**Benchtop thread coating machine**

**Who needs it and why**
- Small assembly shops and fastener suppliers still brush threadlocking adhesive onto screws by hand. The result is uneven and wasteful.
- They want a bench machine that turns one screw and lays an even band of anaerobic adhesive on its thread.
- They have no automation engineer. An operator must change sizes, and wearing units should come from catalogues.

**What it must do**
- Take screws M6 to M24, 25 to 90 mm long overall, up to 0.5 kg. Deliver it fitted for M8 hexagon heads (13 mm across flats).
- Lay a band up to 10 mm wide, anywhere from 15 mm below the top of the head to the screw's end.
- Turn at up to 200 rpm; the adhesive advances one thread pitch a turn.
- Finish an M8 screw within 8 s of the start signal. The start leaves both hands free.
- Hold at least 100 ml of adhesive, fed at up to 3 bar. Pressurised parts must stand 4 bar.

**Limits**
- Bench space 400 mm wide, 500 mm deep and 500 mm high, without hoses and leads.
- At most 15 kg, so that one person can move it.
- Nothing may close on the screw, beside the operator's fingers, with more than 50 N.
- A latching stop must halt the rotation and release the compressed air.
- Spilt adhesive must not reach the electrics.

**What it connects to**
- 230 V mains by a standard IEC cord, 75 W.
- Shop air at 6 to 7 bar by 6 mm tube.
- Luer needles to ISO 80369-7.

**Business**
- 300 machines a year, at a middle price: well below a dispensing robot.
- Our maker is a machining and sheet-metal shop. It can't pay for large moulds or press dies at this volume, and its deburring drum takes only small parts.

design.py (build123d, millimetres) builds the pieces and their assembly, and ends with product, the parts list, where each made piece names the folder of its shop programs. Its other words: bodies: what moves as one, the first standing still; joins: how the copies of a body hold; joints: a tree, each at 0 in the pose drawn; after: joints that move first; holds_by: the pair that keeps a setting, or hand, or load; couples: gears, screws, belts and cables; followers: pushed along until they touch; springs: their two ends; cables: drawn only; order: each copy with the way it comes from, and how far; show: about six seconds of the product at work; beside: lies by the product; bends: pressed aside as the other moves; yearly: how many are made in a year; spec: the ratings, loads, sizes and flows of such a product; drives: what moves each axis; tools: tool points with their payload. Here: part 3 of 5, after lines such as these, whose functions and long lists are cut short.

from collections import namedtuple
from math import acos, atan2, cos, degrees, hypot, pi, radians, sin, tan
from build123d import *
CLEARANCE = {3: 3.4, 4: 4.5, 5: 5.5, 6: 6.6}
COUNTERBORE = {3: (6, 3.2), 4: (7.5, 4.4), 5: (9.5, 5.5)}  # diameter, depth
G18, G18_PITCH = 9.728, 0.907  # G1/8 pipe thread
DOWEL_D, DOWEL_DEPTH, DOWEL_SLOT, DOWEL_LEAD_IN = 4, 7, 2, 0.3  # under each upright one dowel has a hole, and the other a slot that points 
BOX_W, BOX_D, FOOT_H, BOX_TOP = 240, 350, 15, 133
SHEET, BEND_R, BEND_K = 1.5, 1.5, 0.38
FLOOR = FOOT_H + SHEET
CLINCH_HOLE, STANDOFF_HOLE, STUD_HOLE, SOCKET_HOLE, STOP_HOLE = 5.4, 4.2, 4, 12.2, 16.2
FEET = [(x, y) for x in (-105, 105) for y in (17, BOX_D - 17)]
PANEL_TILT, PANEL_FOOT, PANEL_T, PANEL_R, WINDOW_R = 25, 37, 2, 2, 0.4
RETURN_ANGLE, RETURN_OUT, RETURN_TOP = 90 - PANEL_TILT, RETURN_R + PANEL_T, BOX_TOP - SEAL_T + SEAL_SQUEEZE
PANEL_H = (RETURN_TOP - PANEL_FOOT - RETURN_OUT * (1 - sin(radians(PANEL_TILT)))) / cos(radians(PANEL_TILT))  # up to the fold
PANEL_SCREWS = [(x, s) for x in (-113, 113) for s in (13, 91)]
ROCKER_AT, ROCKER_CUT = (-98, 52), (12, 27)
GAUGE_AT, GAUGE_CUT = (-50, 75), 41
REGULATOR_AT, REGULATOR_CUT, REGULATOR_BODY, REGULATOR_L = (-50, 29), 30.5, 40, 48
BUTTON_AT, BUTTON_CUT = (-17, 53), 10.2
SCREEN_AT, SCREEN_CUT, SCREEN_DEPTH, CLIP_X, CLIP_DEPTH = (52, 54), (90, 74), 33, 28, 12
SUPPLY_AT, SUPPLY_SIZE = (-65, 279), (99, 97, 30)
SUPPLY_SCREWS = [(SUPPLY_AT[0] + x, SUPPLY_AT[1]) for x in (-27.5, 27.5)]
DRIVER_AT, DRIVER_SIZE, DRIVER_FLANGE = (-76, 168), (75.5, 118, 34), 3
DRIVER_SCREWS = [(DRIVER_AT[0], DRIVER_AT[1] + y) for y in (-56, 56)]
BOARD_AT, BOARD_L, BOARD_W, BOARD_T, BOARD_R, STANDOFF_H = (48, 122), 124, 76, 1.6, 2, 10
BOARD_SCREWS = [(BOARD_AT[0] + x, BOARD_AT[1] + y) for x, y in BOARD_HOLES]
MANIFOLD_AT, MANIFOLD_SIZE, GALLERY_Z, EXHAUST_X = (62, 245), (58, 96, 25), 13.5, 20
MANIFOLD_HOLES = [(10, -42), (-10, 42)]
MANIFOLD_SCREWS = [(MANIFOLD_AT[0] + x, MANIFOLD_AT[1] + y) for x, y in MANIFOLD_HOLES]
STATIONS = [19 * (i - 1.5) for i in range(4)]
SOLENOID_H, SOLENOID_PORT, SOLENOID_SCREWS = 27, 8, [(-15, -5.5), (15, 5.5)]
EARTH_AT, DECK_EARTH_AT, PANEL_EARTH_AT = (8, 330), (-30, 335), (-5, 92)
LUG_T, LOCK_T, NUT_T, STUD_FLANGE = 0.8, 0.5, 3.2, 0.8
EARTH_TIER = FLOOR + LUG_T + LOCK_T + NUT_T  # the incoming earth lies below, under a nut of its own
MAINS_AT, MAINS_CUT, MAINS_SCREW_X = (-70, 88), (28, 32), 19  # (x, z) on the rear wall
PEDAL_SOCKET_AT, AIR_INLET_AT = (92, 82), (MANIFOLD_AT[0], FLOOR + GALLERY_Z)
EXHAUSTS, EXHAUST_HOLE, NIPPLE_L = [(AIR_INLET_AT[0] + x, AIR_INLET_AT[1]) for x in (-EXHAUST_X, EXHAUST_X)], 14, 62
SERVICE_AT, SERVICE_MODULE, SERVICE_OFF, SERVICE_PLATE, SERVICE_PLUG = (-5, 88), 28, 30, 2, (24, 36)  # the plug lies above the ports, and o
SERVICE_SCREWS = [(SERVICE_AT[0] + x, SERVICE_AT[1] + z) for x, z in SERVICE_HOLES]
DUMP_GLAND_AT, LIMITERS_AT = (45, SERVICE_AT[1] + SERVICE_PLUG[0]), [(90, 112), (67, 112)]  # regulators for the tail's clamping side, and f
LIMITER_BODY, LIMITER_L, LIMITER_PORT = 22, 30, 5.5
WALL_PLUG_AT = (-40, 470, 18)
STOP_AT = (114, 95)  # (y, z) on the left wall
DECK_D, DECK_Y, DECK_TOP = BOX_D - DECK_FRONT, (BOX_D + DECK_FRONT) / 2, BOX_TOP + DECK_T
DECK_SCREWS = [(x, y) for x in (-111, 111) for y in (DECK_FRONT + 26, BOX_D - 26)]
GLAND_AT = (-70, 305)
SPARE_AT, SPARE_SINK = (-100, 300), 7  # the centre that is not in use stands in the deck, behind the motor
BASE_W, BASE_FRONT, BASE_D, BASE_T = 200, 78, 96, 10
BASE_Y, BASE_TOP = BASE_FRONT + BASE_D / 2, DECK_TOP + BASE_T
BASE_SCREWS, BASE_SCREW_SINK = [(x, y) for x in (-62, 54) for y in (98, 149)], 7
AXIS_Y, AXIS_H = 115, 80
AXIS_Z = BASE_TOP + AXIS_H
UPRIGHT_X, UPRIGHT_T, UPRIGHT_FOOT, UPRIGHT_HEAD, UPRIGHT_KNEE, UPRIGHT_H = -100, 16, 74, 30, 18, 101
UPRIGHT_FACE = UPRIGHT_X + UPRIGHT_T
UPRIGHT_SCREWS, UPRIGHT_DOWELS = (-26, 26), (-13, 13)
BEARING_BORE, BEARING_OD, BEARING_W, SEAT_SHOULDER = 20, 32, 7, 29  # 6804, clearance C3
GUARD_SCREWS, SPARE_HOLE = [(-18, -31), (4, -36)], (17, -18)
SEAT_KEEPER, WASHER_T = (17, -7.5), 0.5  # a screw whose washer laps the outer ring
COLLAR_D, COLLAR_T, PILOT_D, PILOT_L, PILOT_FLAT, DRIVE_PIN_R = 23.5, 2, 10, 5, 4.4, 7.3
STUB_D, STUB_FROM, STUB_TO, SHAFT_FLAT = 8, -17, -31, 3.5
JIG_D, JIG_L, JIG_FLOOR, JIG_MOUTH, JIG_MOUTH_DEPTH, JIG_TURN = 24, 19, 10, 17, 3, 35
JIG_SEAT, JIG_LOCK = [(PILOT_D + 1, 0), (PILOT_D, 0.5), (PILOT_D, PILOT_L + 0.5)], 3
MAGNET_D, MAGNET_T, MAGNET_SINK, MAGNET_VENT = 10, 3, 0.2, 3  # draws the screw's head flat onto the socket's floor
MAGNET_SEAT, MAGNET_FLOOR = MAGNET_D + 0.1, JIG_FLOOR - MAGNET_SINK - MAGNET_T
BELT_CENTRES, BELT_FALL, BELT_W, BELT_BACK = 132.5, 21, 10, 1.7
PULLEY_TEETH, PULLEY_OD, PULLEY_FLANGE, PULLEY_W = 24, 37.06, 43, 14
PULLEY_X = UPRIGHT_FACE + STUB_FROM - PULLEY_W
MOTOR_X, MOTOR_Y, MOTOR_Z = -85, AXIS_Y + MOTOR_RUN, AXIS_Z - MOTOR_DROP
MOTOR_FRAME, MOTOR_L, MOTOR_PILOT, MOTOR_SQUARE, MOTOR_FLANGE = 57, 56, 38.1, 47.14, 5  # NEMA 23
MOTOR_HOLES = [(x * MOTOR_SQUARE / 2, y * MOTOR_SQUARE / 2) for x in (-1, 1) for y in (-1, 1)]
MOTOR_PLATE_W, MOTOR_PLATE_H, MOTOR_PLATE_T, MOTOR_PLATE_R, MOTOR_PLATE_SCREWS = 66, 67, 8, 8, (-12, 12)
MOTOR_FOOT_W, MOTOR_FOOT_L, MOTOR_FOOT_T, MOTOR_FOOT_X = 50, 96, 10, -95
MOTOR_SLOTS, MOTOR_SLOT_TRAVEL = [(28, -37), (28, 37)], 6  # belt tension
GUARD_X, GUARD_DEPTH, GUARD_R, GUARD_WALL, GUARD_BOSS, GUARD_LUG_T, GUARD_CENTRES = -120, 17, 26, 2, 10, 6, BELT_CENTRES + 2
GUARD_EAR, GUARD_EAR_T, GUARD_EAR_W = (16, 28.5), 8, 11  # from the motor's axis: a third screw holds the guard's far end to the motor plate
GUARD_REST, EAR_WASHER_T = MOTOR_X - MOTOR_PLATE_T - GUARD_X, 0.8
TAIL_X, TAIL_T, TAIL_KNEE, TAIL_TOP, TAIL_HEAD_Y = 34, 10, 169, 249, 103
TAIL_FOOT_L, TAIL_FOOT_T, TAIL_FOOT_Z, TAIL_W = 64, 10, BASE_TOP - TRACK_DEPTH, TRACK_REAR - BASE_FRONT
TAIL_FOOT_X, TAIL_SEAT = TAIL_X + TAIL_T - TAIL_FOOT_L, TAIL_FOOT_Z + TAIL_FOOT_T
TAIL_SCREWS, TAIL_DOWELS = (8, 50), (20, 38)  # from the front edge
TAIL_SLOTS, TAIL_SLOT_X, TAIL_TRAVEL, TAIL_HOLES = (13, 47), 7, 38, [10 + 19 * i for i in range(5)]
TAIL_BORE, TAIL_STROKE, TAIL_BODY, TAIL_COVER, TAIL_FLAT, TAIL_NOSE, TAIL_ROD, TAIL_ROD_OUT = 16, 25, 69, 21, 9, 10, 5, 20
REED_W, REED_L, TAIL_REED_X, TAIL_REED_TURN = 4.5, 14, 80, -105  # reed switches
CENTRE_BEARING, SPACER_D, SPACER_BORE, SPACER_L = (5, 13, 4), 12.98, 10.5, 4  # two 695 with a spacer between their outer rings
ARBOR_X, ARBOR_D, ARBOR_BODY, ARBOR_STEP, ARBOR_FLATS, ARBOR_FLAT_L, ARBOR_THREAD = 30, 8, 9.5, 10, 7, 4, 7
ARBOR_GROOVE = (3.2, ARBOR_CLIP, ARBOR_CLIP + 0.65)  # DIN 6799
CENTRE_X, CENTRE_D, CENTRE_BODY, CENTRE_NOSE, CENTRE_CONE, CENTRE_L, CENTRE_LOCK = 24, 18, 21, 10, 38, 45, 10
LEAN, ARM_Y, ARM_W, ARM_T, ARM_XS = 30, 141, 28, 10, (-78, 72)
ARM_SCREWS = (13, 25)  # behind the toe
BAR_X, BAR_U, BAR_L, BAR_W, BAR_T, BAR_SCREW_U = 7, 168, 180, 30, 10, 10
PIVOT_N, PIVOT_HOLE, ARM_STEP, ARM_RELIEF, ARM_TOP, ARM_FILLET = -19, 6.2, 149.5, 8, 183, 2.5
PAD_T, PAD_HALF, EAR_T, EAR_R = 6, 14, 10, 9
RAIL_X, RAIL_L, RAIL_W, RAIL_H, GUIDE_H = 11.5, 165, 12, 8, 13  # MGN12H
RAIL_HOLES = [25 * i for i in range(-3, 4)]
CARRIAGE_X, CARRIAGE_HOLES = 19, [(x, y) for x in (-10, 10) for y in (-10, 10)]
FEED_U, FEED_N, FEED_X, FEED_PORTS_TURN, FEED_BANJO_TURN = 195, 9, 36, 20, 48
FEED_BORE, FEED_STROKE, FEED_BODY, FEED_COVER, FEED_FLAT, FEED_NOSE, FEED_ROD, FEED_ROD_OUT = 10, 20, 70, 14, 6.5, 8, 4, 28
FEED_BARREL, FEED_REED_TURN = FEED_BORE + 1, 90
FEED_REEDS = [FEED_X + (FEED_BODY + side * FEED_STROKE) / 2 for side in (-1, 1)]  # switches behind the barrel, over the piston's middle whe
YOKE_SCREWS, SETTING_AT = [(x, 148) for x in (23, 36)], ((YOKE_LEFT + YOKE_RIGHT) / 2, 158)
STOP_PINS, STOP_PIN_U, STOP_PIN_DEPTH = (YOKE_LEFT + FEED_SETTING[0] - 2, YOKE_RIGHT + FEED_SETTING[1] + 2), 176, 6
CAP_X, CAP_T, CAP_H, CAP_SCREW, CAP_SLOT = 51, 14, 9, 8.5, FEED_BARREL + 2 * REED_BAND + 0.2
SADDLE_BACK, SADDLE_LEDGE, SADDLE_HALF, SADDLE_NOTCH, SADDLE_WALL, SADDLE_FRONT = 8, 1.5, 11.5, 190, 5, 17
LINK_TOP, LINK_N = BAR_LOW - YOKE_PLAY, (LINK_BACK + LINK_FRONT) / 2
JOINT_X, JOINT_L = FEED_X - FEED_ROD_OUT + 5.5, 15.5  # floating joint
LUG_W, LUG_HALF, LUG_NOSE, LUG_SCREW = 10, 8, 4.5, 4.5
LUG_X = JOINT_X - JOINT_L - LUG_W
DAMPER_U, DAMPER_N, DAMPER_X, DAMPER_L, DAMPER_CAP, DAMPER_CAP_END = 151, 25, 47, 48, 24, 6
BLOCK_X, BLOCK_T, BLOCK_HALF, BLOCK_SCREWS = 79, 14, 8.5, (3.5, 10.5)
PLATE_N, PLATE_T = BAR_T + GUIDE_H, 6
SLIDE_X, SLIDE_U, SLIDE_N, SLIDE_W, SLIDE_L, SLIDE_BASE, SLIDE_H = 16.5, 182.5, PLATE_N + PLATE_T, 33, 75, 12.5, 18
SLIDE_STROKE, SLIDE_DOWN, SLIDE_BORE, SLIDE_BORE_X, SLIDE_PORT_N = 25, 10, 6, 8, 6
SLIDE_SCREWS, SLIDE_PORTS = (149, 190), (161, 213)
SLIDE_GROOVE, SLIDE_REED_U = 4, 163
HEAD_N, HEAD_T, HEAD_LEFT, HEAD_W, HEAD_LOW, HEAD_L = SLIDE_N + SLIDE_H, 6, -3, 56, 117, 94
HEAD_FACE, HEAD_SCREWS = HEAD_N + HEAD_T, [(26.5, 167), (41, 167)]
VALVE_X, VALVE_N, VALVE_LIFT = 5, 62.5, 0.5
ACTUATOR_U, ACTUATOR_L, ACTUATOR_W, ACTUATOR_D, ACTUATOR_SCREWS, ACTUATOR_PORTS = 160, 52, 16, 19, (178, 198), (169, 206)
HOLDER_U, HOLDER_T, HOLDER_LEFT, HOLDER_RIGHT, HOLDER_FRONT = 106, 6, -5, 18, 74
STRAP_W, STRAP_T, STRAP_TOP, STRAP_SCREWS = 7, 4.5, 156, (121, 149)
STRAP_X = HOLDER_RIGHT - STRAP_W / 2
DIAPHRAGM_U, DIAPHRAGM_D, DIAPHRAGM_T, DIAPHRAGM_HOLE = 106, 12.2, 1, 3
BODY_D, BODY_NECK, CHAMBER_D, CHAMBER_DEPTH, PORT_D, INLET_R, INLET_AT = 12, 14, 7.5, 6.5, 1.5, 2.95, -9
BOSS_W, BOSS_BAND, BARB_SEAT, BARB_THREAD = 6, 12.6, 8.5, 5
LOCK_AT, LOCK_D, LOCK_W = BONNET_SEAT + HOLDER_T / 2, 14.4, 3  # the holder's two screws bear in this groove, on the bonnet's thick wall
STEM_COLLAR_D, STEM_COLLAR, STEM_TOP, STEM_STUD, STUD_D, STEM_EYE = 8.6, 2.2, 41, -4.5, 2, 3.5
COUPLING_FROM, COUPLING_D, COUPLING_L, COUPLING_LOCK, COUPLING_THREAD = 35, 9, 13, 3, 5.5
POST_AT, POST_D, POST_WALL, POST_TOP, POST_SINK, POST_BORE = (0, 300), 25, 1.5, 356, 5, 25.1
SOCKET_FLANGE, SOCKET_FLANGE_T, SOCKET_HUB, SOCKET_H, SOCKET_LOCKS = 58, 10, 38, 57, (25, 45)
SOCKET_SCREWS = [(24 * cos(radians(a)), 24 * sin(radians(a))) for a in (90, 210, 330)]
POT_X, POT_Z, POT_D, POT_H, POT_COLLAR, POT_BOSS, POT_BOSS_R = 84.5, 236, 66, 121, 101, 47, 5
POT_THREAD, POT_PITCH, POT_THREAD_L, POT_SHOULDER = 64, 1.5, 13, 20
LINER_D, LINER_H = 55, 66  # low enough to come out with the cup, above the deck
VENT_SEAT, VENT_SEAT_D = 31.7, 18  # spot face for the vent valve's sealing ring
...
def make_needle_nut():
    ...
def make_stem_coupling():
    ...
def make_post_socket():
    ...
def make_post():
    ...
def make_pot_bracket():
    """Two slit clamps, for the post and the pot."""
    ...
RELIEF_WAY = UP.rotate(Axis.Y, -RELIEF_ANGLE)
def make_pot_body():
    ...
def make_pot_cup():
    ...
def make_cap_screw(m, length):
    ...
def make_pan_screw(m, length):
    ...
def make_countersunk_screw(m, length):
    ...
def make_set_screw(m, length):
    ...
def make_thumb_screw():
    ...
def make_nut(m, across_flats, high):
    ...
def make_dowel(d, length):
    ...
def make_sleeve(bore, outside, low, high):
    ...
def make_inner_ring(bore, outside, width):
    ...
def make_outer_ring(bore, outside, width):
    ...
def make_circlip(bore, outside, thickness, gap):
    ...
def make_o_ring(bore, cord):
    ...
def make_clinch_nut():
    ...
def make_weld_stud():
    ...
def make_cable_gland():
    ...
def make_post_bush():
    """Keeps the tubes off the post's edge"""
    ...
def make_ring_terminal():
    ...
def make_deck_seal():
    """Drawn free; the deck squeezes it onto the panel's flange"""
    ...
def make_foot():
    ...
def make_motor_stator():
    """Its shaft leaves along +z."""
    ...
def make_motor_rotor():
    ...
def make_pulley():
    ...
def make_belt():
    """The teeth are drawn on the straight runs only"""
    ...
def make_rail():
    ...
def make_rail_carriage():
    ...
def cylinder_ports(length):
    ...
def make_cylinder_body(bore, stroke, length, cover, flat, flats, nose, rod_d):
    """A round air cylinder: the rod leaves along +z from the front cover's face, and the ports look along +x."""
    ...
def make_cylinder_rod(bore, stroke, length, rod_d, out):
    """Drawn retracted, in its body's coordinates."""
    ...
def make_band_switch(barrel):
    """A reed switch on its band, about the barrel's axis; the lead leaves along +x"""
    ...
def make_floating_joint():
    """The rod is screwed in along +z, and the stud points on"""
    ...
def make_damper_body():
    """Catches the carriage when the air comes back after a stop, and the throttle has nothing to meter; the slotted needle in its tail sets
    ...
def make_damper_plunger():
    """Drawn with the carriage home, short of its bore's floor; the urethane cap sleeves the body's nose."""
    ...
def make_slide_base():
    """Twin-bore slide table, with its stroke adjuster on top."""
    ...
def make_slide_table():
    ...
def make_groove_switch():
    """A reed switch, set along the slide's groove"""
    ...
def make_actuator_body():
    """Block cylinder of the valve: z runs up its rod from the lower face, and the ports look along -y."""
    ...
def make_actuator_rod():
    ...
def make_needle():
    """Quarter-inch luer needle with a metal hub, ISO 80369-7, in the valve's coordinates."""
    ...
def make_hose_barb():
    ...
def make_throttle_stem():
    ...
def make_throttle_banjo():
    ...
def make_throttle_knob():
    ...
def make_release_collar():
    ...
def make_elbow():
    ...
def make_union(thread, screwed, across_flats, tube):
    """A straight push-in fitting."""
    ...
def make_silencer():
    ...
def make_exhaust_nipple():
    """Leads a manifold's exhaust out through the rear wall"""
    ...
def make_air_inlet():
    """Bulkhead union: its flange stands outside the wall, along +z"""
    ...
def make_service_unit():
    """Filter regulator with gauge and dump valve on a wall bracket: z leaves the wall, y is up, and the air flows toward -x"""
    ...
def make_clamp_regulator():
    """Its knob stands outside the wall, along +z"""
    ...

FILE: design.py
def make_manifold():
    _, length, high = MANIFOLD_SIZE
    with BuildPart() as part:
        Box(*MANIFOLD_SIZE, align=ON_BASE)
        with Locations(*[facing((x, length / 2, GALLERY_Z), BACK) for x in (-EXHAUST_X, 0, EXHAUST_X)]):
            Hole(3, length - 10)
            Hole(G18 / 2, 8)
        with Locations(facing((0, -length / 2, GALLERY_Z), FRONT)):
            Hole(G18 / 2, 11)
        with Locations(*MANIFOLD_HOLES):
            Hole(CLEARANCE[4] / 2)
        with Locations(*[(0, y, high) for y in STATIONS]):
            with Locations((-EXHAUST_X, 0), (0, 0), (EXHAUST_X, 0)):
                Hole(2, high - GALLERY_Z)
            with Locations(*SOLENOID_SCREWS):
                Hole(1.5, 9)
    return part.part


def make_solenoid_valve():
    with BuildPart() as part:
        Box(55, 18, SOLENOID_H, align=ON_BASE)
        block((-62, -27.5), (-8.5, 8.5), (3, SOLENOID_H - 2))
        block((-58, -44), (-6, 6), (SOLENOID_H - 2, SOLENOID_H + 8))
        with Locations(*SOLENOID_SCREWS):
            Hole(CLEARANCE[3] / 2)
        with Locations((-SOLENOID_PORT, 0, SOLENOID_H), (SOLENOID_PORT, 0, SOLENOID_H)):
            Hole(2.5, 5)
        with Locations((-EXHAUST_X, 0), (0, 0), (EXHAUST_X, 0)):
            Hole(2, 6)
    return part.part


def make_regulator():
    half, middle = REGULATOR_BODY / 2, -PANEL_T - 32
    with BuildPart() as part:
        with BuildSketch(Plane.XY.offset(-PANEL_T)):
            RectangleRounded(REGULATOR_BODY, REGULATOR_BODY, 5)
        extrude(amount=-REGULATOR_L)
        rod(30, -PANEL_T, 10)
        rod(16, 10, 28)
        with Locations(facing((half, 0, middle), RIGHT), facing((-half, 0, middle), LEFT)):
            Hole(G18 / 2, 8)
        with Locations((0, 0, -PANEL_T - REGULATOR_L)):
            Hole(2.5, 5)
    return part.part


def make_regulator_knob():
    with BuildPart() as part:
        revolve(half_section([(27, 10), (25, 39)]), Axis.Z)
        fillet(part.edges().group_by(Axis.Z)[-1], 2)
        with Locations((0, 0, 16)):
            with PolarLocations(14.6, 12):
                Cylinder(2.2, 20, align=ON_BASE, mode=Mode.SUBTRACT)
        rod(17, 38.4, 39, Mode.SUBTRACT)
        rod(16, 10, 28, Mode.SUBTRACT)
    return part.part


def make_regulator_nut():
    with BuildPart() as part:
        rod(38, 0, 6)
        chamfer(part.edges().group_by(Axis.Z)[-1], 1)
        with Locations((0, 0, 2)):
            with PolarLocations(20, 12):
                Cylinder(2, 4, align=ON_BASE, mode=Mode.SUBTRACT)
        Hole(15)
    return part.part


def make_gauge_case():
    with BuildPart() as part:
        revolve(half_section([(12, -40), (12, -22), (GAUGE_CUT - 0.5, -22), (GAUGE_CUT - 0.5, 0), (46, 0), (46, 5)]), Axis.Z)
        fillet(part.edges().group_by(Axis.Z)[-1], 3)
        rod(38, 1, 5, Mode.SUBTRACT)
        with Locations((-14, 0, -22), (14, 0, -22)):
            Cylinder(2, 11, align=ON_TOP)
        rod(4, -40, -28, Mode.SUBTRACT)
    return part.part


def make_gauge_dial():
    with BuildPart() as part:
        rod(38, 1, 2)
        with BuildSketch(Plane.XY.offset(2)):
            with PolarLocations(16.5, 21, -45, 270, endpoint=True):
                Rectangle(2.4, 0.4)
            with PolarLocations(15.6, 5, -45, 270, endpoint=True):
                Rectangle(4.2, 0.7)
        extrude(amount=-0.3, mode=Mode.SUBTRACT)
        rod(1.5, 2, 3.2)
    return part.part


def make_gauge_pointer():
    with BuildPart() as part:
        with BuildSketch(Plane.XY.offset(2.4)):
            Polygon((-8, -1.2), (15, -0.2), (15, 0.2), (-8, 1.2), align=None, rotation=225)
        extrude(amount=0.4)
        rod(4, 2, 3.2)
        Hole(0.75)
    return part.part


def make_gauge_clamp():
    with BuildPart() as part:
        block((-24, 24), (-9, 9), (-25.5, -PANEL_T))
        block((-22.5, 22.5), (-9, 9), (-24, 0), Mode.SUBTRACT)
        Hole(6.5)
        with Locations((-14, 0), (14, 0)):
            Hole(CLEARANCE[4] / 2)
    return part.part


def make_liner():
    with BuildPart() as part:
        rod(LINER_D, 0, LINER_H)
        rod(LINER_D - 1.4, 0.8, LINER_H, Mode.SUBTRACT)
    return part.part


def make_tube_gland():
    with BuildPart() as part:
        rod(GLAND_THREAD, -7, 4)
        extrude(hexagon(10), 2.5)
        extrude(hexagon(10, 4), 3.5)
        Hole(2)
    return part.part


def make_relief_valve():
    with BuildPart() as part:
        rod(G18, -7, 0)
        extrude(hexagon(14), 8)
        rod(11, 8, 18)
        rod(5, -7, 5, Mode.SUBTRACT)
    return part.part


def make_relief_cap():
    with BuildPart() as part:
        revolve(half_section([(16, 8), (15, 20), (7, 22), (7, 27)]), Axis.Z)
        rod(11, 8, 18, Mode.SUBTRACT)
        add(make_relief_ring(), mode=Mode.SUBTRACT)
    return part.part


def make_relief_ring():
    with BuildPart() as part:
        with Locations((7, 0, 25)):
            Torus(7, 0.7)
    return part.part


def make_vent_valve():
    with BuildPart() as part:
        rod(G18, -6, 0)
        rod(12, 0, 40)
        extrude(hexagon(14), 4)
        extrude(hexagon(14, 36), 11)
        rod(G18, 39, 47, Mode.SUBTRACT)
        Hole(2.5)
    return part.part


def make_vent_sleeve():
    with BuildPart() as part:
        with BuildSketch(Plane.XZ):
            with BuildLine():
                Polyline((9, 11), (9, 6), (7.5, 4), (6, 4), (6, 34), (7.5, 34), (8.5, 33), (8.5, 30), (10, 29), (10, 26))
                ThreePointArc((10, 26), (7, 18), (9, 11))
            make_face()
        revolve(axis=Axis.Z)
    return part.part


# ---------------------------------------------------------------- Bought units: electrics

def make_power_supply():
    length, width, high = SUPPLY_SIZE
    with BuildPart() as part:
        Box(*SUPPLY_SIZE, align=ON_BASE)
        block((length / 2 - 13, length), (-width / 2 + 2, width / 2 - 2), (8, high), Mode.SUBTRACT)
        with Locations((length / 2 - 6, 0, 8)):
            with GridLocations(1, 9.5, 1, 5):
                Box(10, 8, 9, align=ON_BASE)
        with Locations((-6, 0, high)):
            with GridLocations(7, 28, 10, 3):
                Box(3, 22, 2, mode=Mode.SUBTRACT)
        with Locations(*[(x - SUPPLY_AT[0], 0) for x, _ in SUPPLY_SCREWS]):
            Hole(1.5, 5)
    return part.part


def make_stepper_driver():
    width, length, high = DRIVER_SIZE
    with BuildPart() as part:
        Box(width, length, DRIVER_FLANGE, align=ON_BASE)
        Box(width, length - 18, high, align=ON_BASE)
        with Locations((0, 0, high)):
            with GridLocations(8, 1, 8, 1):
                Box(4, length, 12, mode=Mode.SUBTRACT)
        for span in ((-42, -16), (8, 42)):
            block((width / 2, width / 2 + 10), span, (8, 22))
        with Locations(*[(0, y - DRIVER_AT[1]) for _, y in DRIVER_SCREWS]):
            Hole(CLEARANCE[4] / 2)
    return part.part


def make_screen():
    width, high = SCREEN_CUT[0] - 1, SCREEN_CUT[1] - 1
    with BuildPart() as part:
        with BuildSketch():
            RectangleRounded(96, 80, 3)
        extrude(amount=5)
        fillet(part.edges().group_by(Axis.Z)[-1], 1.5)
        Box(width, high, SCREEN_DEPTH, align=ON_TOP)
        block((-35, 35), (-26.5, 26.5), (3.5, 5), Mode.SUBTRACT)
        with Locations((18, 32.5, 5)):
            with GridLocations(9.5, 1, 3, 1):
                Hole(1.2, 1)
        with Locations((0, 0, -CLIP_DEPTH)):
            with GridLocations(2 * CLIP_X, high, 2, 2):
                Box(8, 6, 3, mode=Mode.SUBTRACT)
        block((-15, 15), (-22, -10), (-SCREEN_DEPTH - 8, -SCREEN_DEPTH))
    return part.part


def make_screen_glass():
    with BuildPart() as part:
        block((-35, 35), (-26.5, 26.5), (3.5, 4.5))
    return part.part


def make_screen_clip():
    """Its tongue points along -x into a slot of the screen's case."""
    with BuildPart() as part:
        block((0, 8), (-5, 5), (-3, 3))
        block((-3, 0), (-4, 4), (-1.5, 1.5))
        with Locations((4.5, 0)):
            Hole(1.5)
    return part.part


def make_rocker_frame():
    width, high = ROCKER_CUT[0] / 2 - 0.2, ROCKER_CUT[1] / 2 - 0.2
    with BuildPart() as part:
        with BuildSketch():
            RectangleRounded(17, 31, 1)
        extrude(amount=2)
        block((-width, width), (-high, high), (-19, 0))
        block((-5.2, 5.2), (-11.2, 11.2), (-1, 2), Mode.SUBTRACT)
        for side in (-1, 1):
            block((-width, width), (side * (high - 2.2), side * (high - 0.8)), (-14, -1.5), Mode.SUBTRACT)
            barb = [(side * high, -PANEL_T), (side * (high + 0.7), -PANEL_T), (side * high, -7)]
            extrude(outline(barb, Plane.YZ), 3, both=True)
        with Locations((0, 0, -19)):
            with GridLocations(6, 14, 2, 2):
                Box(0.8, 4.8, 8, align=ON_TOP)
    return part.part


def make_rocker():
    with BuildPart() as part:
        extrude(outline([(-11, -1), (11, -1), (11, 6.5), (0, 3.6), (-11, 2.8)], Plane.YZ), 5, both=True)
    return part.part


def make_rocker_boot():
    """Pushed over the switch's body, it covers the blades and their receptacles"""
    width, high = ROCKER_CUT[0] / 2 - 0.22, ROCKER_CUT[1] / 2 - 0.22
    with BuildPart() as part:
        with BuildSketch(Plane.XY.offset(-9)):
            RectangleRounded(2 * width + 2, 2 * high + 2, 1)
        extrude(amount=-22)
        block((-width, width), (-high, high), (-30, -9), Mode.SUBTRACT)
        block((-4.7, 4.7), (-9, 9), (-31, -30), Mode.SUBTRACT)
    return part.part


def make_push_button():
    with BuildPart() as part:
        revolve(half_section([(7, -22), (7, -16), (10, -16), (10, 0), (12.5, 0), (11.5, 1.5), (9, 1.5)]), Axis.Z)
        rod(9, 0.8, 1.5, Mode.SUBTRACT)
        rod(8, 0, 1.8)
    return part.part


def make_stop_button():
    with BuildPart() as part:
        revolve(half_section([(15, -34), (15, -14), (16, -14), (16, 0), (21, 0), (21, 5), (12, 5), (12, 10), (28, 12), (28, 20)]), Axis.Z)
        fillet(part.edges().group_by(Axis.Z)[-1], 4)
    return part.part

def make_mains_inlet():
    width, high = MAINS_CUT[0] / 2 - 0.3, MAINS_CUT[1] / 2 - 0.3
    with BuildPart() as part:
        with BuildSketch():
            RectangleRounded(2 * MAINS_SCREW_X + 9, 2 * high + 4, 3)
        extrude(amount=3)
        block((-width, width), (-high, high), (-20, 0))
        block((-12, 12), (-2, 14), (-14, 3), Mode.SUBTRACT)
        block((-11, 11), (-13, -5), (2, 3), Mode.SUBTRACT)
        with Locations((-8, 0, -20), (8, 0, -20), (0, 9, -20)):
            Box(4.8, 0.8, 8, align=ON_TOP)
        with Locations((-MAINS_SCREW_X, 0), (MAINS_SCREW_X, 0)):
            Hole(CLEARANCE[3] / 2)
    return part.part


def make_mains_plug():
    with BuildPart() as part:
        block((-12.02, 12.02), (-2.02, 14.02), (-14, 3))
        with BuildSketch(Plane.XY.offset(3)):
            with Locations((0, 6)):
                RectangleRounded(26, 18, 3)
        extrude(amount=24)
        with Locations((0, 6, 27)):
            Cone(6, 4, 15, align=ON_BASE)
    return part.part


def make_wall_plug():
    """CEE 7/7, lying on its side"""
    with BuildPart() as part:
        revolve(half_section([(9, 0), (12, 18), (30, 34), (36, 36), (36, 54)]), Axis.Z)
        with Locations((-9.5, 0, 54), (9.5, 0, 54)):
            Cylinder(2.4, 19, align=ON_BASE)
    return part.part


def make_pedal_socket():
    with BuildPart() as part:
        revolve(half_section([(8, -16), (8, -10), (12, -10), (12, 0), (16, 0), (16, 2), (12, 2), (12, 8)]), Axis.Z)
    return part.part


def make_pedal_plug():
    with BuildPart() as part:
        revolve(half_section([(15, 2.5), (15, 12), (11, 12), (11, 24), (8, 30)]), Axis.Z)
        rod(12, 2, 8, Mode.SUBTRACT)
    return part.part


def make_pedal_base():
    with BuildPart() as part:
        block((3 - PEDAL_W / 2, PEDAL_W / 2 - 3), (3 - PEDAL_L / 2, PEDAL_L / 2 - 4), (7, PEDAL_H - 9))
        with GridLocations(43, 68, 2, 2):
            Cone(6, 7.5, 7, align=ON_BASE)
        with Locations(facing((0, PEDAL_L / 2 - 4, 12), BACK)):
            Cylinder(4, 8, align=ON_BASE)
        with Locations(facing((0, *PEDAL_PIVOT), RIGHT)):
            Hole(2)
    return part.part


def make_pedal_pin():
    with BuildPart() as part:
        reach = PEDAL_W / 2 + 0.1
        revolve(half_section([(4, -reach - 1.5), (7, -reach), (4, -reach), (4, reach), (7, reach), (4, reach + 1.5)]), Axis.Z)
    return part.part


def make_pedal_treadle():
    half = PEDAL_L / 2
    with BuildPart() as part:
        extrude(outline([(-half, PEDAL_H), (-half, PEDAL_H - 10), (PEDAL_PIVOT[0] - 10, 11), (half, 11), (half, PEDAL_H)], Plane.YZ), PEDAL_W / 2, both=True)
        fillet(part.edges().group_by(Axis.Z)[-1], 1.5)
        block((2.7 - PEDAL_W / 2, PEDAL_W / 2 - 2.7), (1.5 - half, half - 1.5), (0, PEDAL_H - 2), Mode.SUBTRACT)
        block((-6, 6), (half - 2, half), (0, 18), Mode.SUBTRACT)
        with Locations((0, -15, PEDAL_H)):
            with GridLocations(5, 1, 11, 1):
                Box(3, 58, 1.6)
        with Locations(facing((0, *PEDAL_PIVOT), RIGHT)):
            Hole(2.05)
    return part.part


# ---------------------------------------------------------------- Places

def on_panel(at, h=0):
    return facing(panel(*at, h), PROUD, RIGHT)


def on_gantry(x, u, n):
    return facing(gantry(x, u, n), OUTWARD, RIGHT)


def across_gantry(x, u, n):
    """For pieces whose outline lies in the plane of the arms."""
    return facing(gantry(x, u, n), RIGHT, ALONG)


def on_needle(z=0, x=RIGHT):
    return facing(valve(z), ALONG, x)


def on_axis(x):
    return Vector(x, AXIS_Y, AXIS_Z)


def on_rear(at):
    return facing((at[0], BOX_D, at[1]), BACK, LEFT)


def mouth(place, reach, z):
    """Where a tube leaves an elbow or banjo, and which way."""
    plane = Plane(place)
    return plane.from_local_coords((reach, 0, z)), plane.x_dir


JIG_WAY = FRONT.rotate(Axis.X, -JIG_TURN)
JIG_X = UPRIGHT_FACE + COLLAR_T
JIG, KEEPER = facing(on_axis(JIG_X), RIGHT, JIG_WAY), facing(on_axis(UPRIGHT_FACE) + (0, *SEAT_KEEPER), RIGHT)
MOTOR_AXIS = Vector(MOTOR_X, MOTOR_Y, MOTOR_Z)
EAR_SEAT = facing(MOTOR_AXIS + (-MOTOR_PLATE_T - GUARD_EAR_T, *GUARD_EAR), LEFT)
PULLEYS = [facing(on_axis(PULLEY_X), RIGHT, JIG_WAY), facing((PULLEY_X, MOTOR_Y, MOTOR_Z), RIGHT, UP)]
SPINDLE_BEARINGS = [facing(on_axis(UPRIGHT_FACE - k * BEARING_W), RIGHT) for k in (2, 1)]
CENTRE_BEARINGS = [facing(on_axis(ARBOR_X - ARBOR_STEP - k * (CENTRE_BEARING[2] + SPACER_L)), LEFT) for k in (0, 1)]
CENTRE_WAY = UP.rotate(Axis.X, 20)
CENTRE = facing(on_axis(CENTRE_X), LEFT, CENTRE_WAY)
TAIL_CYLINDER = facing(on_axis(TAIL_X + TAIL_T), LEFT, UP)
TAIL_SWITCH = facing(on_axis(TAIL_REED_X), LEFT, UP.rotate(Axis.X, TAIL_REED_TURN))
FEED_PORT_WAY = ALONG.rotate(Axis.X, -FEED_PORTS_TURN)
FEED_CYLINDER = facing(gantry(FEED_X, FEED_U, FEED_N), LEFT, FEED_PORT_WAY)
FEED_PORTS = [gantry(FEED_X - z, FEED_U, FEED_N) + FEED_PORT_WAY * FEED_FLAT for z in cylinder_ports(FEED_BODY)]
FEED_SWITCHES = [facing(gantry(x, FEED_U, FEED_N), LEFT, ALONG.rotate(Axis.X, -FEED_REED_TURN)) for x in FEED_REEDS]
SLIDE_SWITCH = Vector(SLIDE_X + (SLIDE_GROOVE - SLIDE_W) / 2, SLIDE_REED_U, SLIDE_N + SLIDE_PORT_N)
DAMPER = facing(gantry(DAMPER_X + DAMPER_CAP_END, DAMPER_U, DAMPER_N), LEFT, ALONG)
POT = Vector(POST_AT[0] + POT_X, POST_AT[1], POT_Z)
RELIEF = facing(POT + (RELIEF_AT[0], 0, RELIEF_AT[1]), RELIEF_WAY, RELIEF_WAY.rotate(Axis.Y, -90))
VENT = facing(POT + (VENT_SEAT, 0, POT_INLET_Z), RIGHT, UP)
PEDAL = Location((*PEDAL_AT, 0), (0, 0, PEDAL_TURN))
MANIFOLD = Vector(*MANIFOLD_AT, FLOOR)
SOLENOIDS = [MANIFOLD + (0, y, MANIFOLD_SIZE[2]) for y in STATIONS]  # tail, feed, slide, valve
SOLENOID_PORTS = [[at + (x, 0, SOLENOID_H) for x in (-SOLENOID_PORT, SOLENOID_PORT)] for at in SOLENOIDS]
GALLERY_FRONT, GALLERY_REAR = (MANIFOLD + (0, side * MANIFOLD_SIZE[1] / 2, GALLERY_Z) for side in (-1, 1))
SERVICE_IN, SERVICE_OUT = (Vector(SERVICE_AT[0], BOX_D + SERVICE_OFF, SERVICE_AT[1]) + way * SERVICE_MODULE for way in (LEFT, RIGHT))
LIMITER_PORTS = [Vector(at[0] + x, BOX_D - SHEET - LIMITER_L, at[1]) for at in LIMITERS_AT for x in (-LIMITER_PORT, LIMITER_PORT)]  # in and out of each
NIPPLES = [facing(GALLERY_REAR + (x, 0, 0), BACK) for x in (-EXHAUST_X, EXHAUST_X)]
# Each throttle sits on its cylinder and meters out. The feed's front one slows the run out; its rear one, the last, sets the coating speed.
THROTTLES = [*[facing(on_axis(TAIL_X + TAIL_T - z) + UP * TAIL_FLAT, UP, RIGHT.rotate(Axis.Z, turn)) for z, turn in zip(cylinder_ports(TAIL_BODY), (8, 0))],
             facing(FEED_PORTS[0], FEED_PORT_WAY, RIGHT.rotate(Axis((0, 0, 0), FEED_PORT_WAY), -FEED_BANJO_TURN)),
             *[facing(gantry(SLIDE_X + SLIDE_W / 2, u, SLIDE_N + SLIDE_PORT_N), RIGHT, ALONG) for u in SLIDE_PORTS],
             *[facing(gantry(VALVE_X, u, HEAD_FACE + ACTUATOR_D), OUTWARD, RIGHT.rotate(Axis((0, 0, 0), OUTWARD), 35)) for u in ACTUATOR_PORTS],
             facing(FEED_PORTS[1], FEED_PORT_WAY, RIGHT)]
ELBOWS = [facing(GALLERY_FRONT, FRONT, LEFT),
          *[facing(panel(REGULATOR_AT[0] + way.X * REGULATOR_BODY / 2, REGULATOR_AT[1], -PANEL_T - 32), way, BACK) for way in (RIGHT, LEFT)],
          VENT * Pos(0, 0, 47), facing(SERVICE_IN, LEFT, BACK)]
UNIONS = [*[facing(at) for ports in SOLENOID_PORTS for at in ports], facing(panel(*REGULATOR_AT, -PANEL_T - REGULATOR_L), -PROUD),
          *[facing(at, FRONT) for at in LIMITER_PORTS]]
SCREEN_CLIPS = [facing(panel(SCREEN_AT[0] + x, SCREEN_AT[1] + side * (SCREEN_CUT[1] - 1) / 2, -CLIP_DEPTH), -PROUD, side * SLOPE) for side in (-1, 1) for x in (-CLIP_X, CLIP_X)]
EARTH_LUGS = [facing((*EARTH_AT, FLOOR), UP, FRONT),
              *[facing((*EARTH_AT, EARTH_TIER + k * LUG_T), UP, way) for k, way in enumerate((RIGHT, Vector(1, -1, 0), Vector(-1, -2, 0)))],
              facing(panel(*PANEL_EARTH_AT, -PANEL_T - STUD_FLANGE), -PROUD, -SLOPE), facing((*DECK_EARTH_AT, BOX_TOP), DOWN, RIGHT)]
EARTH_LOCKS = [EARTH_LUGS[k] * Pos(0, 0, LUG_T) for k in (0, 3, 4, 5)]
STOP = facing((-BOX_W / 2, *STOP_AT), LEFT)


if __name__ == "__main__":
    m3x6, m3x8, m3x10, m3x12, m3x25, m3x35 = (make_cap_screw(3, n) for n in (6, 8, 10, 12, 25, 35))
    m4x8, m4x12, m4x16, m4x30 = (make_cap_screw(4, n) for n in (8, 12, 16, 30))
    m5x12, m5x16, m5x20, m6x20 = make_cap_screw(5, 12), make_cap_screw(5, 16), make_cap_screw(5, 20), make_cap_screw(6, 20)
    pan3x5, pan3x10, pan4x8, pan4x12 = make_pan_screw(3, 5), make_pan_screw(3, 10), make_pan_screw(4, 8), make_pan_screw(4, 12)
    sunk3x10, dowel, clinch_nut, foot, lug = make_countersunk_screw(3, 10), make_dowel(DOWEL_D, 12), make_clinch_nut(), make_foot(), make_ring_terminal()
    nut3, nut4, thin_nut4, nut12 = make_nut(3, 5.5, 2.4), make_nut(4, 7, NUT_T), make_nut(4, 7, 2), make_nut(12, 18, 6)
    spindle_bearing, lock_washer = (BEARING_BORE, BEARING_OD, BEARING_W), make_sleeve(4.3, 8, 0, LOCK_T)
    stem, banjo, knob, collar = make_throttle_stem(), make_throttle_banjo(), make_throttle_knob(), make_release_collar()
    arm, tilt_block, pulley, solenoid, elbow = make_arm(), make_tilt_block(), make_pulley(), make_solenoid_valve(), make_elbow()
    union, silencer, screen_clip, standoff = make_union(5, 3.5, 9, 4), make_silencer(), make_screen_clip(), make_sleeve(3, STANDOFF_HOLE, 0, STANDOFF_H)
    supply_union, nipple, gland, feed_switch = make_union(G18, 6, 12, 6), make_exhaust_nipple(), make_cable_gland(), make_band_switch(FEED_BARREL)
    sunk4, sunk5, bar_rows = COUNTERBORE[4][1], COUNTERBORE[5][1], (BAR_U - BAR_SCREW_U, BAR_U + BAR_SCREW_U)
    upright_x, tail_x = UPRIGHT_X + UPRIGHT_T / 2, TAIL_X + TAIL_T / 2
    assembly = Compound(children=[
        Location() * make_housing(),  # Housing-1
        *[facing((x, y, FLOOR)) * clinch_nut for x, y in FEET],  # Clinch nut
        *[facing((x, y, FOOT_H), DOWN) * clinch_nut for x, y in DRIVER_SCREWS + MANIFOLD_SCREWS],  # Clinch nut
        *[facing((x, y, BOX_TOP - SHEET), DOWN) * clinch_nut for x, y in DECK_SCREWS],  # Clinch nut
        *[facing(panel(x, s, -PANEL_T - SHEET), -PROUD) * clinch_nut for x, s in PANEL_SCREWS],  # Clinch nut
        *[facing((x, BOX_D - SHEET, z), FRONT) * clinch_nut for x, z in SERVICE_SCREWS],  # Clinch nut
        *[Pos(x, y, FOOT_H) * standoff for x, y in BOARD_SCREWS],  # Standoff
        Pos(*EARTH_AT, FOOT_H) * make_sleeve(0, STUD_HOLE, 0, 15),  # Earth stud-1
        facing(panel(*PANEL_EARTH_AT, -PANEL_T), -PROUD) * make_weld_stud(),  # Panel stud-1
        *[place * lug for place in EARTH_LUGS],  # Earth lug
        *[place * lock_washer for place in EARTH_LOCKS],  # Lock washer
        *[place * Pos(0, 0, LOCK_T) * nut4 for place in EARTH_LOCKS[:3]],  # Nut M4
        EARTH_LOCKS[3] * Pos(0, 0, LOCK_T) * pan4x8,  # Earth screw-1
        *[Pos(x, y, FOOT_H) * foot for x, y in FEET],  # Foot
        *[facing((x, y, FOOT_H - 7), DOWN) * pan4x12 for x, y in FEET],  # Foot screw
        Pos(*SUPPLY_AT, FLOOR) * make_power_supply(),  # Power supply-1
        *[facing((x, y, FOOT_H), DOWN) * pan3x5 for x, y in SUPPLY_SCREWS],  # Supply screw
        Pos(*DRIVER_AT, FLOOR) * make_stepper_driver(),  # Stepper driver-1
        *[Pos(x, y, FLOOR + DRIVER_FLANGE) * m4x8 for x, y in DRIVER_SCREWS],  # Driver screw
        Pos(*BOARD_AT, FOOT_H + STANDOFF_H) * make_controller_board(),  # Controller board-1
        *[Pos(x, y, FOOT_H + STANDOFF_H + BOARD_T) * m3x6 for x, y in BOARD_SCREWS],  # Board screw
        Pos(MANIFOLD) * make_manifold(),  # Manifold-1
        *[Pos(x, y, FLOOR + MANIFOLD_SIZE[2]) * m4x30 for x, y in MANIFOLD_SCREWS],  # Manifold screw
        *[Pos(at) * solenoid for at in SOLENOIDS],  # Solenoid valve
        *[Pos(at + (x, y, SOLENOID_H)) * m3x35 for at in SOLENOIDS for x, y in SOLENOID_SCREWS],  # Solenoid screw
        *[place * nipple for place in NIPPLES],  # Exhaust nipple
        *[place * Pos(0, 0, NIPPLE_L) * silencer for place in NIPPLES],  # Silencer
        *[place * supply_union for place in (facing(GALLERY_REAR, BACK), facing(SERVICE_OUT, RIGHT))],  # Supply union
        *[place * union for place in UNIONS],  # Union
        *[place * elbow for place in ELBOWS],  # Elbow
        *[place * stem for place in THROTTLES],  # Throttle stem
        *[place * banjo for place in THROTTLES],  # Throttle banjo
        *[place * knob for place in THROTTLES],  # Throttle knob
        *[place * collar for place in THROTTLES],  # Throttle collar
        on_rear(SERVICE_AT) * make_service_unit(),  # Service unit-1
        *[on_rear(at) * Pos(0, 0, SERVICE_PLATE) * m4x8 for at in SERVICE_SCREWS],  # Service screw
        *[on_rear(at) * make_clamp_regulator() for at in LIMITERS_AT],  # Clamp regulator
        on_rear(AIR_INLET_AT) * make_air_inlet(),  # Air inlet-1
        on_rear(PEDAL_SOCKET_AT) * make_pedal_socket(),  # Pedal socket-1
        on_rear(PEDAL_SOCKET_AT) * make_pedal_plug(),  # Pedal plug-1
        *[facing((x, BOX_D - SHEET, z), FRONT, RIGHT) * nut12 for x, z in (AIR_INLET_AT, PEDAL_SOCKET_AT)],  # Socket nut
        *[on_rear(at) * nut12 for at in LIMITERS_AT],  # Socket nut
        on_rear(MAINS_AT) * make_mains_inlet(),  # Mains inlet-1
        on_rear(MAINS_AT) * make_mains_plug(),  # Mains plug-1
        facing(WALL_PLUG_AT, LEFT, BACK) * make_wall_plug(),  # Wall plug-1
        *[on_rear(MAINS_AT) * Pos(x, 0, 3) * pan3x10 for x in (-MAINS_SCREW_X, MAINS_SCREW_X)],  # Inlet screw
        *[facing((MAINS_AT[0] - x, BOX_D - SHEET, MAINS_AT[1]), FRONT) * nut3 for x in (-MAINS_SCREW_X, MAINS_SCREW_X)],  # Nut M3
        STOP * make_stop_button(),  # Stop button-1
        facing((SHEET - BOX_W / 2, *STOP_AT), RIGHT) * make_nut(16, 24, 8),  # Stop nut-1
        on_panel((0, 0), -PANEL_T) * make_front_panel(),  # Front panel-1
        Pos(0, panel(0, PANEL_H, -RETURN_OUT).Y, RETURN_TOP) * make_deck_seal(),  # Deck seal-1
        *[on_panel(at) * pan4x8 for at in PANEL_SCREWS],  # Panel screw
        on_panel(ROCKER_AT) * make_rocker_frame(),  # Rocker frame-1
        on_panel(ROCKER_AT) * make_rocker(),  # Rocker-1
        on_panel(ROCKER_AT) * make_rocker_boot(),  # Rocker boot-1
        on_panel(GAUGE_AT) * make_gauge_case(),  # Gauge case-1
        on_panel(GAUGE_AT) * make_gauge_dial(),  # Gauge dial-1
        on_panel(GAUGE_AT) * make_gauge_pointer(),  # Gauge pointer-1
        on_panel(GAUGE_AT) * make_sleeve(0, 38, 3.8, 4.8),  # Gauge window-1
        on_panel(GAUGE_AT) * make_gauge_clamp(),  # Gauge clamp-1
        *[facing(panel(GAUGE_AT[0] + x, GAUGE_AT[1], -25.5), -PROUD) * nut4 for x in (-14, 14)],  # Nut M4
        on_panel(REGULATOR_AT) * make_regulator(),  # Regulator-1
        on_panel(REGULATOR_AT) * make_regulator_knob(),  # Regulator knob-1
        on_panel(REGULATOR_AT) * make_regulator_nut(),  # Regulator nut-1
        on_panel(BUTTON_AT) * make_push_button(),  # Push button-1
        facing(panel(*BUTTON_AT, -PANEL_T), -PROUD) * make_nut(10, 16, 5),  # Button nut-1
        on_panel(SCREEN_AT) * make_screen(),  # Touch screen-1
        on_panel(SCREEN_AT) * make_screen_glass(),  # Screen glass-1
        *[place * screen_clip for place in SCREEN_CLIPS],  # Screen clip
        *[place * Pos(4.5, 0, 16 + PANEL_T - CLIP_DEPTH) * make_pan_screw(3, 16) for place in SCREEN_CLIPS],  # Clip screw
        Pos(0, DECK_Y, BOX_TOP) * make_deck(),  # Deck-1
        *[Pos(x, y, DECK_TOP - sunk4) * m4x12 for x, y in DECK_SCREWS],  # Deck screw
        *[place * gland for place in (Pos(*GLAND_AT, DECK_TOP), on_rear(DUMP_GLAND_AT))],  # Cable gland
        facing((DUMP_GLAND_AT[0], BOX_D - SHEET, DUMP_GLAND_AT[1]), FRONT, RIGHT) * nut12,  # Gland nut-1
        facing((*SPARE_AT, DECK_TOP - SPARE_SINK + CENTRE_L), DOWN) * make_cup_centre(),  # Cup centre-1
        Pos(0, BASE_Y, DECK_TOP) * make_sub_base(),  # Sub base-1
        *[Pos(x, y, BASE_TOP - BASE_SCREW_SINK) * m5x12 for x, y in BASE_SCREWS],  # Base screw
        facing((UPRIGHT_X, AXIS_Y, BASE_TOP), RIGHT, BACK) * make_spindle_upright(),  # Spindle upright-1
        *[facing((upright_x, AXIS_Y + y, DECK_TOP + sunk5), DOWN) * m5x12 for y in UPRIGHT_SCREWS],  # Upright screw
        *[Pos(upright_x, AXIS_Y + y, BASE_TOP - 7) * dowel for y in UPRIGHT_DOWELS],  # Dowel
        *[place * make_outer_ring(*spindle_bearing) for place in SPINDLE_BEARINGS],  # Spindle bearing outer
        *[place * make_inner_ring(*spindle_bearing) for place in SPINDLE_BEARINGS],  # Spindle bearing inner
        KEEPER * make_sleeve(3.2, 7, 0, WASHER_T),  # Seat washer-1
        KEEPER * Pos(0, 0, WASHER_T) * make_pan_screw(3, 6),  # Seat screw-1
        facing(on_axis(UPRIGHT_FACE), RIGHT, JIG_WAY) * make_spindle(),  # Spindle-1
        facing(on_axis(UPRIGHT_FACE - 2 * BEARING_W - 1.2), RIGHT) * make_circlip(19, 23.6, 1.2, 3),  # Spindle circlip-1
        JIG * make_jig(),  # Jig-1
        JIG * Pos(0, 0, MAGNET_FLOOR) * make_sleeve(0, MAGNET_D, 0, MAGNET_T),  # Jig magnet-1
        facing(on_axis(JIG_X - 5) + JIG_WAY * DRIVE_PIN_R, RIGHT) * make_dowel(3, 8),  # Drive pin-1
        JIG * facing((0, -PILOT_FLAT - 6, JIG_LOCK), FRONT) * make_set_screw(3, 6),  # Jig screw-1
        *[place * pulley for place in PULLEYS],  # Pulley
        *[place * facing((SHAFT_FLAT + 10, 0, PULLEY_W / 2), RIGHT) * make_set_screw(4, 10) for place in PULLEYS],  # Pulley screw
        facing(on_axis(PULLEY_X + (PULLEY_W - BELT_W) / 2), RIGHT, BACK.rotate(Axis.X, -BELT_FALL)) * make_belt(),  # Belt-1
        facing(on_axis(GUARD_X), RIGHT, BACK) * make_belt_guard(),  # Belt guard-1
        *[facing(on_axis(UPRIGHT_X) + (0, y, z), RIGHT) * make_sleeve(4, 5, -5, 0) for y, z in GUARD_SCREWS],  # Guard insert
        *[facing(on_axis(UPRIGHT_FACE - 5) + (0, y, z), RIGHT) * m4x16 for y, z in GUARD_SCREWS],  # Guard screw
        EAR_SEAT * make_sleeve(4.3, 9, 0, EAR_WASHER_T),  # Guard washer-1
        EAR_SEAT * Pos(0, 0, EAR_WASHER_T) * m4x16,  # Guard screw-3
        Pos(MOTOR_FOOT_X, MOTOR_Y, DECK_TOP) * make_motor_foot(),  # Motor foot-1
        *[Pos(MOTOR_FOOT_X + x, MOTOR_Y + y, DECK_TOP + MOTOR_FOOT_T - sunk5) * m5x12 for x, y in MOTOR_SLOTS],  # Tension screw
        facing((MOTOR_X - MOTOR_PLATE_T, MOTOR_Y, DECK_TOP + MOTOR_FOOT_T), RIGHT, BACK) * make_motor_plate(),  # Motor plate-1
        *[facing((MOTOR_X - MOTOR_PLATE_T / 2, MOTOR_Y + y, DECK_TOP + sunk4), DOWN) * m4x12 for y in MOTOR_PLATE_SCREWS],  # Motor plate screw
        facing(MOTOR_AXIS, LEFT, UP) * make_motor_stator(),  # Motor stator-1
        facing(MOTOR_AXIS, LEFT, UP) * make_motor_rotor(),  # Motor rotor-1
        *[facing(MOTOR_AXIS + (MOTOR_FLANGE, y, z), RIGHT) * m4x12 for y, z in MOTOR_HOLES],  # Motor screw
        Pos(TAIL_FOOT_X, BASE_FRONT, TAIL_FOOT_Z) * make_tail_foot(),  # Tail foot-1
        *[Pos(TAIL_HOLES[0], BASE_FRONT + y, TAIL_SEAT - sunk5) * m5x12 for y in TAIL_SLOTS],  # Tail clamp screw
        facing((TAIL_X, BASE_FRONT, TAIL_SEAT), RIGHT, BACK) * make_tail_upright(),  # Tail upright-1
        *[facing((tail_x, BASE_FRONT + y, TAIL_FOOT_Z + sunk4), DOWN) * m4x12 for y in TAIL_SCREWS],  # Tail screw
        *[Pos(tail_x, BASE_FRONT + y, TAIL_SEAT - 7) * dowel for y in TAIL_DOWELS],  # Dowel
        TAIL_CYLINDER * make_cylinder_body(TAIL_BORE, TAIL_STROKE, TAIL_BODY, TAIL_COVER, TAIL_FLAT, 4, TAIL_NOSE, TAIL_ROD),  # Tail cylinder-1
        TAIL_SWITCH * make_band_switch(TAIL_BORE + 1),  # Tail switch-1
        TAIL_CYLINDER * make_cylinder_rod(TAIL_BORE, TAIL_STROKE, TAIL_BODY, TAIL_ROD, TAIL_ROD_OUT),  # Tail rod-1
        facing(on_axis(ARBOR_X), RIGHT) * make_nut(5, 8, 2.5),  # Tail rod nut-1
        facing(on_axis(ARBOR_X), LEFT) * make_tail_arbor(),  # Tail arbor-1
        *[place * make_outer_ring(*CENTRE_BEARING) for place in CENTRE_BEARINGS],  # Centre bearing outer
        *[place * make_inner_ring(*CENTRE_BEARING) for place in CENTRE_BEARINGS],  # Centre bearing inner
        facing(on_axis(ARBOR_X - ARBOR_GROOVE[1] - 0.05), LEFT, UP) * make_circlip(3.2, 7, 0.6, 2.7),  # Arbor clip-1
        CENTRE_BEARINGS[0] * Pos(0, 0, CENTRE_BEARING[2]) * make_centre_spacer(),  # Centre spacer-1
        CENTRE * make_tail_centre(),  # Tail centre-1
        CENTRE * facing((SPACER_D / 2 + 3, 0, CENTRE_LOCK), RIGHT) * make_set_screw(3, 3),  # Centre screw-1
        *[across_gantry(x - ARM_T / 2, 0, 0) * arm for x in ARM_XS],  # Arm
        *[facing((x, ARM_Y + y, DECK_TOP + sunk5), DOWN) * m5x12 for x in ARM_XS for y in ARM_SCREWS],  # Arm screw
        *[across_gantry(x - ARM_T / 2, BAR_U, PIVOT_N) * tilt_block for x in ARM_XS],  # Tilt block
        *[across_gantry(x + ARM_T / 2 + EAR_T, BAR_U, PIVOT_N) * m6x20 for x in ARM_XS],  # Tilt screw
        on_gantry(BAR_X, BAR_U, 0) * make_crossbar(),  # Crossbar-1
        *[on_gantry(x, u, BAR_T - sunk4) * m4x12 for x in ARM_XS for u in bar_rows],  # Crossbar screw
        on_gantry(RAIL_X, BAR_U, BAR_T) * make_rail(),  # Rail-1
        *[on_gantry(RAIL_X + x, BAR_U, BAR_T + RAIL_H - 4.5) * m3x10 for x in RAIL_HOLES],  # Rail screw
        on_gantry(CARRIAGE_X, BAR_U, BAR_T) * make_rail_carriage(),  # Rail carriage-1
        *[on_gantry(x, STOP_PIN_U, STOP_PIN_DEPTH - 12) * dowel for x in STOP_PINS],  # Stop pin
        on_gantry(FEED_X, FEED_U, FEED_N) * make_feed_saddle(),  # Feed saddle-1
        on_gantry(FEED_X, FEED_U, FEED_N) * make_feed_link(),  # Feed link-1
        *[facing(gantry(*at, -SADDLE_BACK), -OUTWARD) * m4x16 for at in YOKE_SCREWS],  # Saddle screw
        facing(gantry(*SETTING_AT, -10), -OUTWARD) * make_thumb_screw(),  # Setting screw-1
        across_gantry(CAP_X, FEED_U, FEED_N) * make_feed_cap(),  # Feed cap-1
        *[on_gantry(CAP_X + CAP_T / 2, FEED_U + u, FEED_N + CAP_H) * m3x25 for u in (-CAP_SCREW, CAP_SCREW)],  # Cap screw

        FEED_CYLINDER * make_cylinder_body(FEED_BORE, FEED_STROKE, FEED_BODY, FEED_COVER, FEED_FLAT, 2, FEED_NOSE, FEED_ROD),  # Feed cylinder-1
        FEED_CYLINDER * make_cylinder_rod(FEED_BORE, FEED_STROKE, FEED_BODY, FEED_ROD, FEED_ROD_OUT),  # Feed rod-1
        *[place * feed_switch for place in FEED_SWITCHES],  # Feed switch
        facing(gantry(FEED_X - SADDLE_WALL, FEED_U, FEED_N), LEFT, OUTWARD) * make_nut(FEED_NOSE, 11, 3),  # Nose nut-1
        across_gantry(JOINT_X, FEED_U, FEED_N) * thin_nut4,  # Rod nut-1
        facing(gantry(JOINT_X, FEED_U, FEED_N), LEFT, ALONG) * make_floating_joint(),  # Floating joint-1
        across_gantry(LUG_X, FEED_U, FEED_N) * make_feed_lug(),  # Feed lug-1
        *[on_gantry(LUG_X + LUG_W / 2, FEED_U + u, SLIDE_N - COUNTERBORE[3][1]) * m3x8 for u in (-LUG_SCREW, LUG_SCREW)],  # Lug screw
        facing(gantry(BLOCK_X, DAMPER_U, DAMPER_N), ALONG, RIGHT) * make_damper_block(),  # Damper block-1
        *[facing(gantry(BLOCK_X + x, DAMPER_U - BLOCK_HALF, LINK_N), -ALONG) * m3x10 for x in BLOCK_SCREWS],  # Block screw
        DAMPER * make_damper_body(),  # Damper body-1
        DAMPER * make_damper_plunger(),  # Damper plunger-1
        facing(gantry(BLOCK_X, DAMPER_U, DAMPER_N), LEFT) * make_nut(8, 13, 4),  # Damper nut-1
        on_gantry(CARRIAGE_X, BAR_U, PLATE_N) * make_carriage_plate(),  # Carriage plate-1
        *[on_gantry(CARRIAGE_X + x, BAR_U + u, SLIDE_N - COUNTERBORE[3][1]) * m3x6 for x, u in CARRIAGE_HOLES],  # Carriage screw
        on_gantry(SLIDE_X, SLIDE_U, SLIDE_N) * make_slide_base(),  # Slide base-1
        on_gantry(SLIDE_X, SLIDE_U, SLIDE_N) * make_slide_table(),  # Slide table-1
        on_gantry(*SLIDE_SWITCH) * make_groove_switch(),  # Slide switch-1
        *[facing(gantry(SLIDE_X, u, PLATE_N), -OUTWARD) * m3x12 for u in SLIDE_SCREWS],  # Slide screw
        on_gantry(HEAD_LEFT, HEAD_LOW, HEAD_N) * make_head_plate(),  # Head plate-1
        *[on_gantry(x, u, HEAD_FACE) * sunk3x10 for x, u in HEAD_SCREWS],  # Head screw
        on_needle(ACTUATOR_U - DIAPHRAGM_U) * make_actuator_body(),  # Valve cylinder-1
        on_needle(ACTUATOR_U - DIAPHRAGM_U) * make_actuator_rod(),  # Valve rod-1
        *[facing(gantry(VALVE_X, u, HEAD_N), -OUTWARD) * sunk3x10 for u in ACTUATOR_SCREWS],  # Valve cylinder screw
        on_needle(COUPLING_FROM + COUPLING_L) * thin_nut4,  # Rod nut-2
        on_needle(COUPLING_FROM, OUTWARD) * make_stem_coupling(),  # Stem coupling-1
        facing(valve(COUPLING_FROM + COUPLING_LOCK) + OUTWARD * COUPLING_D / 2, OUTWARD) * m3x10,  # Coupling screw-1
        on_gantry(VALVE_X, HOLDER_U, HEAD_FACE) * make_valve_holder(),  # Valve holder-1
        *[on_gantry(STRAP_X, u, HEAD_FACE + STRAP_T) * m3x10 for u in STRAP_SCREWS],  # Holder screw
        facing(valve(LOCK_AT) + OUTWARD * (LOCK_D / 2 + 6), OUTWARD) * m3x6,  # Valve lock screw-1
        facing(valve(LOCK_AT) + RIGHT * (LOCK_D / 2 + 8), RIGHT) * m3x8,  # Side lock screw-1
        on_needle() * make_valve_bonnet(),  # Valve bonnet-1
        on_needle(STEM_COLLAR) * make_valve_spring(),  # Valve spring-1
        on_needle(0, OUTWARD) * make_valve_stem(),  # Valve stem-1
        on_needle() * make_diaphragm(),  # Diaphragm-1
        on_needle() * make_poppet(),  # Poppet-1
        on_needle() * make_valve_body(),  # Valve body-1
        facing(valve(INLET_AT) + RIGHT * BARB_SEAT, RIGHT) * make_hose_barb(),  # Hose barb-1
        on_needle() * make_needle(),  # Needle-1
        on_needle() * make_needle_nut(),  # Needle nut-1
        Pos(*POST_AT, DECK_TOP) * make_post_socket(),  # Post socket-1
        *[Pos(POST_AT[0] + x, POST_AT[1] + y, DECK_TOP + SOCKET_FLANGE_T - sunk4) * m4x12 for x, y in SOCKET_SCREWS],  # Socket screw
        Pos(*POST_AT, DECK_TOP - POST_SINK) * make_post(),  # Post-1
        Pos(*POST_AT, POST_TOP) * make_post_bush(),  # Post bush-1
        *[facing((POST_AT[0] + POST_D / 2 + 16, POST_AT[1], DECK_TOP + z), RIGHT) * m5x16 for z in SOCKET_LOCKS],  # Post screw
        Pos(*POST_AT, BRACKET_Z) * make_pot_bracket(),  # Pot bracket-1
        *[facing((POST_AT[0] + x, POST_AT[1] - BRACKET_EAR / 2, BRACKET_Z + BRACKET_T / 2), FRONT) * m5x20 for x in BRACKET_SCREWS],  # Bracket screw
        Pos(POT) * make_pot_body(),  # Pot body-1
        Pos(POT + UP * (POT_THREAD_L + 1.5)) * make_o_ring(61, 2),  # Pot seal-1
        Pos(POT.X, POT.Y, CUP_Z) * make_pot_cup(),  # Pot cup-1
        Pos(POT.X, POT.Y, CUP_Z + CUP_FLOOR) * make_liner(),  # Glue liner-1
        Pos(POT + UP * POT_H) * make_tube_gland(),  # Tube gland-1
        RELIEF * make_relief_valve(),  # Relief valve-1
        RELIEF * make_relief_cap(),  # Relief cap-1
        RELIEF * make_relief_ring(),  # Relief ring-1
        VENT * make_vent_valve(),  # Vent valve-1
        VENT * make_vent_sleeve(),  # Vent sleeve-1
        PEDAL * make_pedal_base(),  # Pedal base-1
        PEDAL * facing((0, *PEDAL_PIVOT), RIGHT) * make_pedal_pin(),  # Pedal pin-1
        PEDAL * make_pedal_treadle(),  # Pedal treadle-1
    ])


# ---------------------------------------------------------------- Product

def copies(piece, *numbers):
    """Names of the copies: copies("Foot", 4) gives the first four, copies("Foot", 2, 3) the second to the third."""
    first, last = numbers if len(numbers) == 2 else (1, *numbers)
    return [f"{piece}-{k}" for k in range(first, last + 1)]


def one(*pieces):
    return [f"{piece}-1" for piece in pieces]
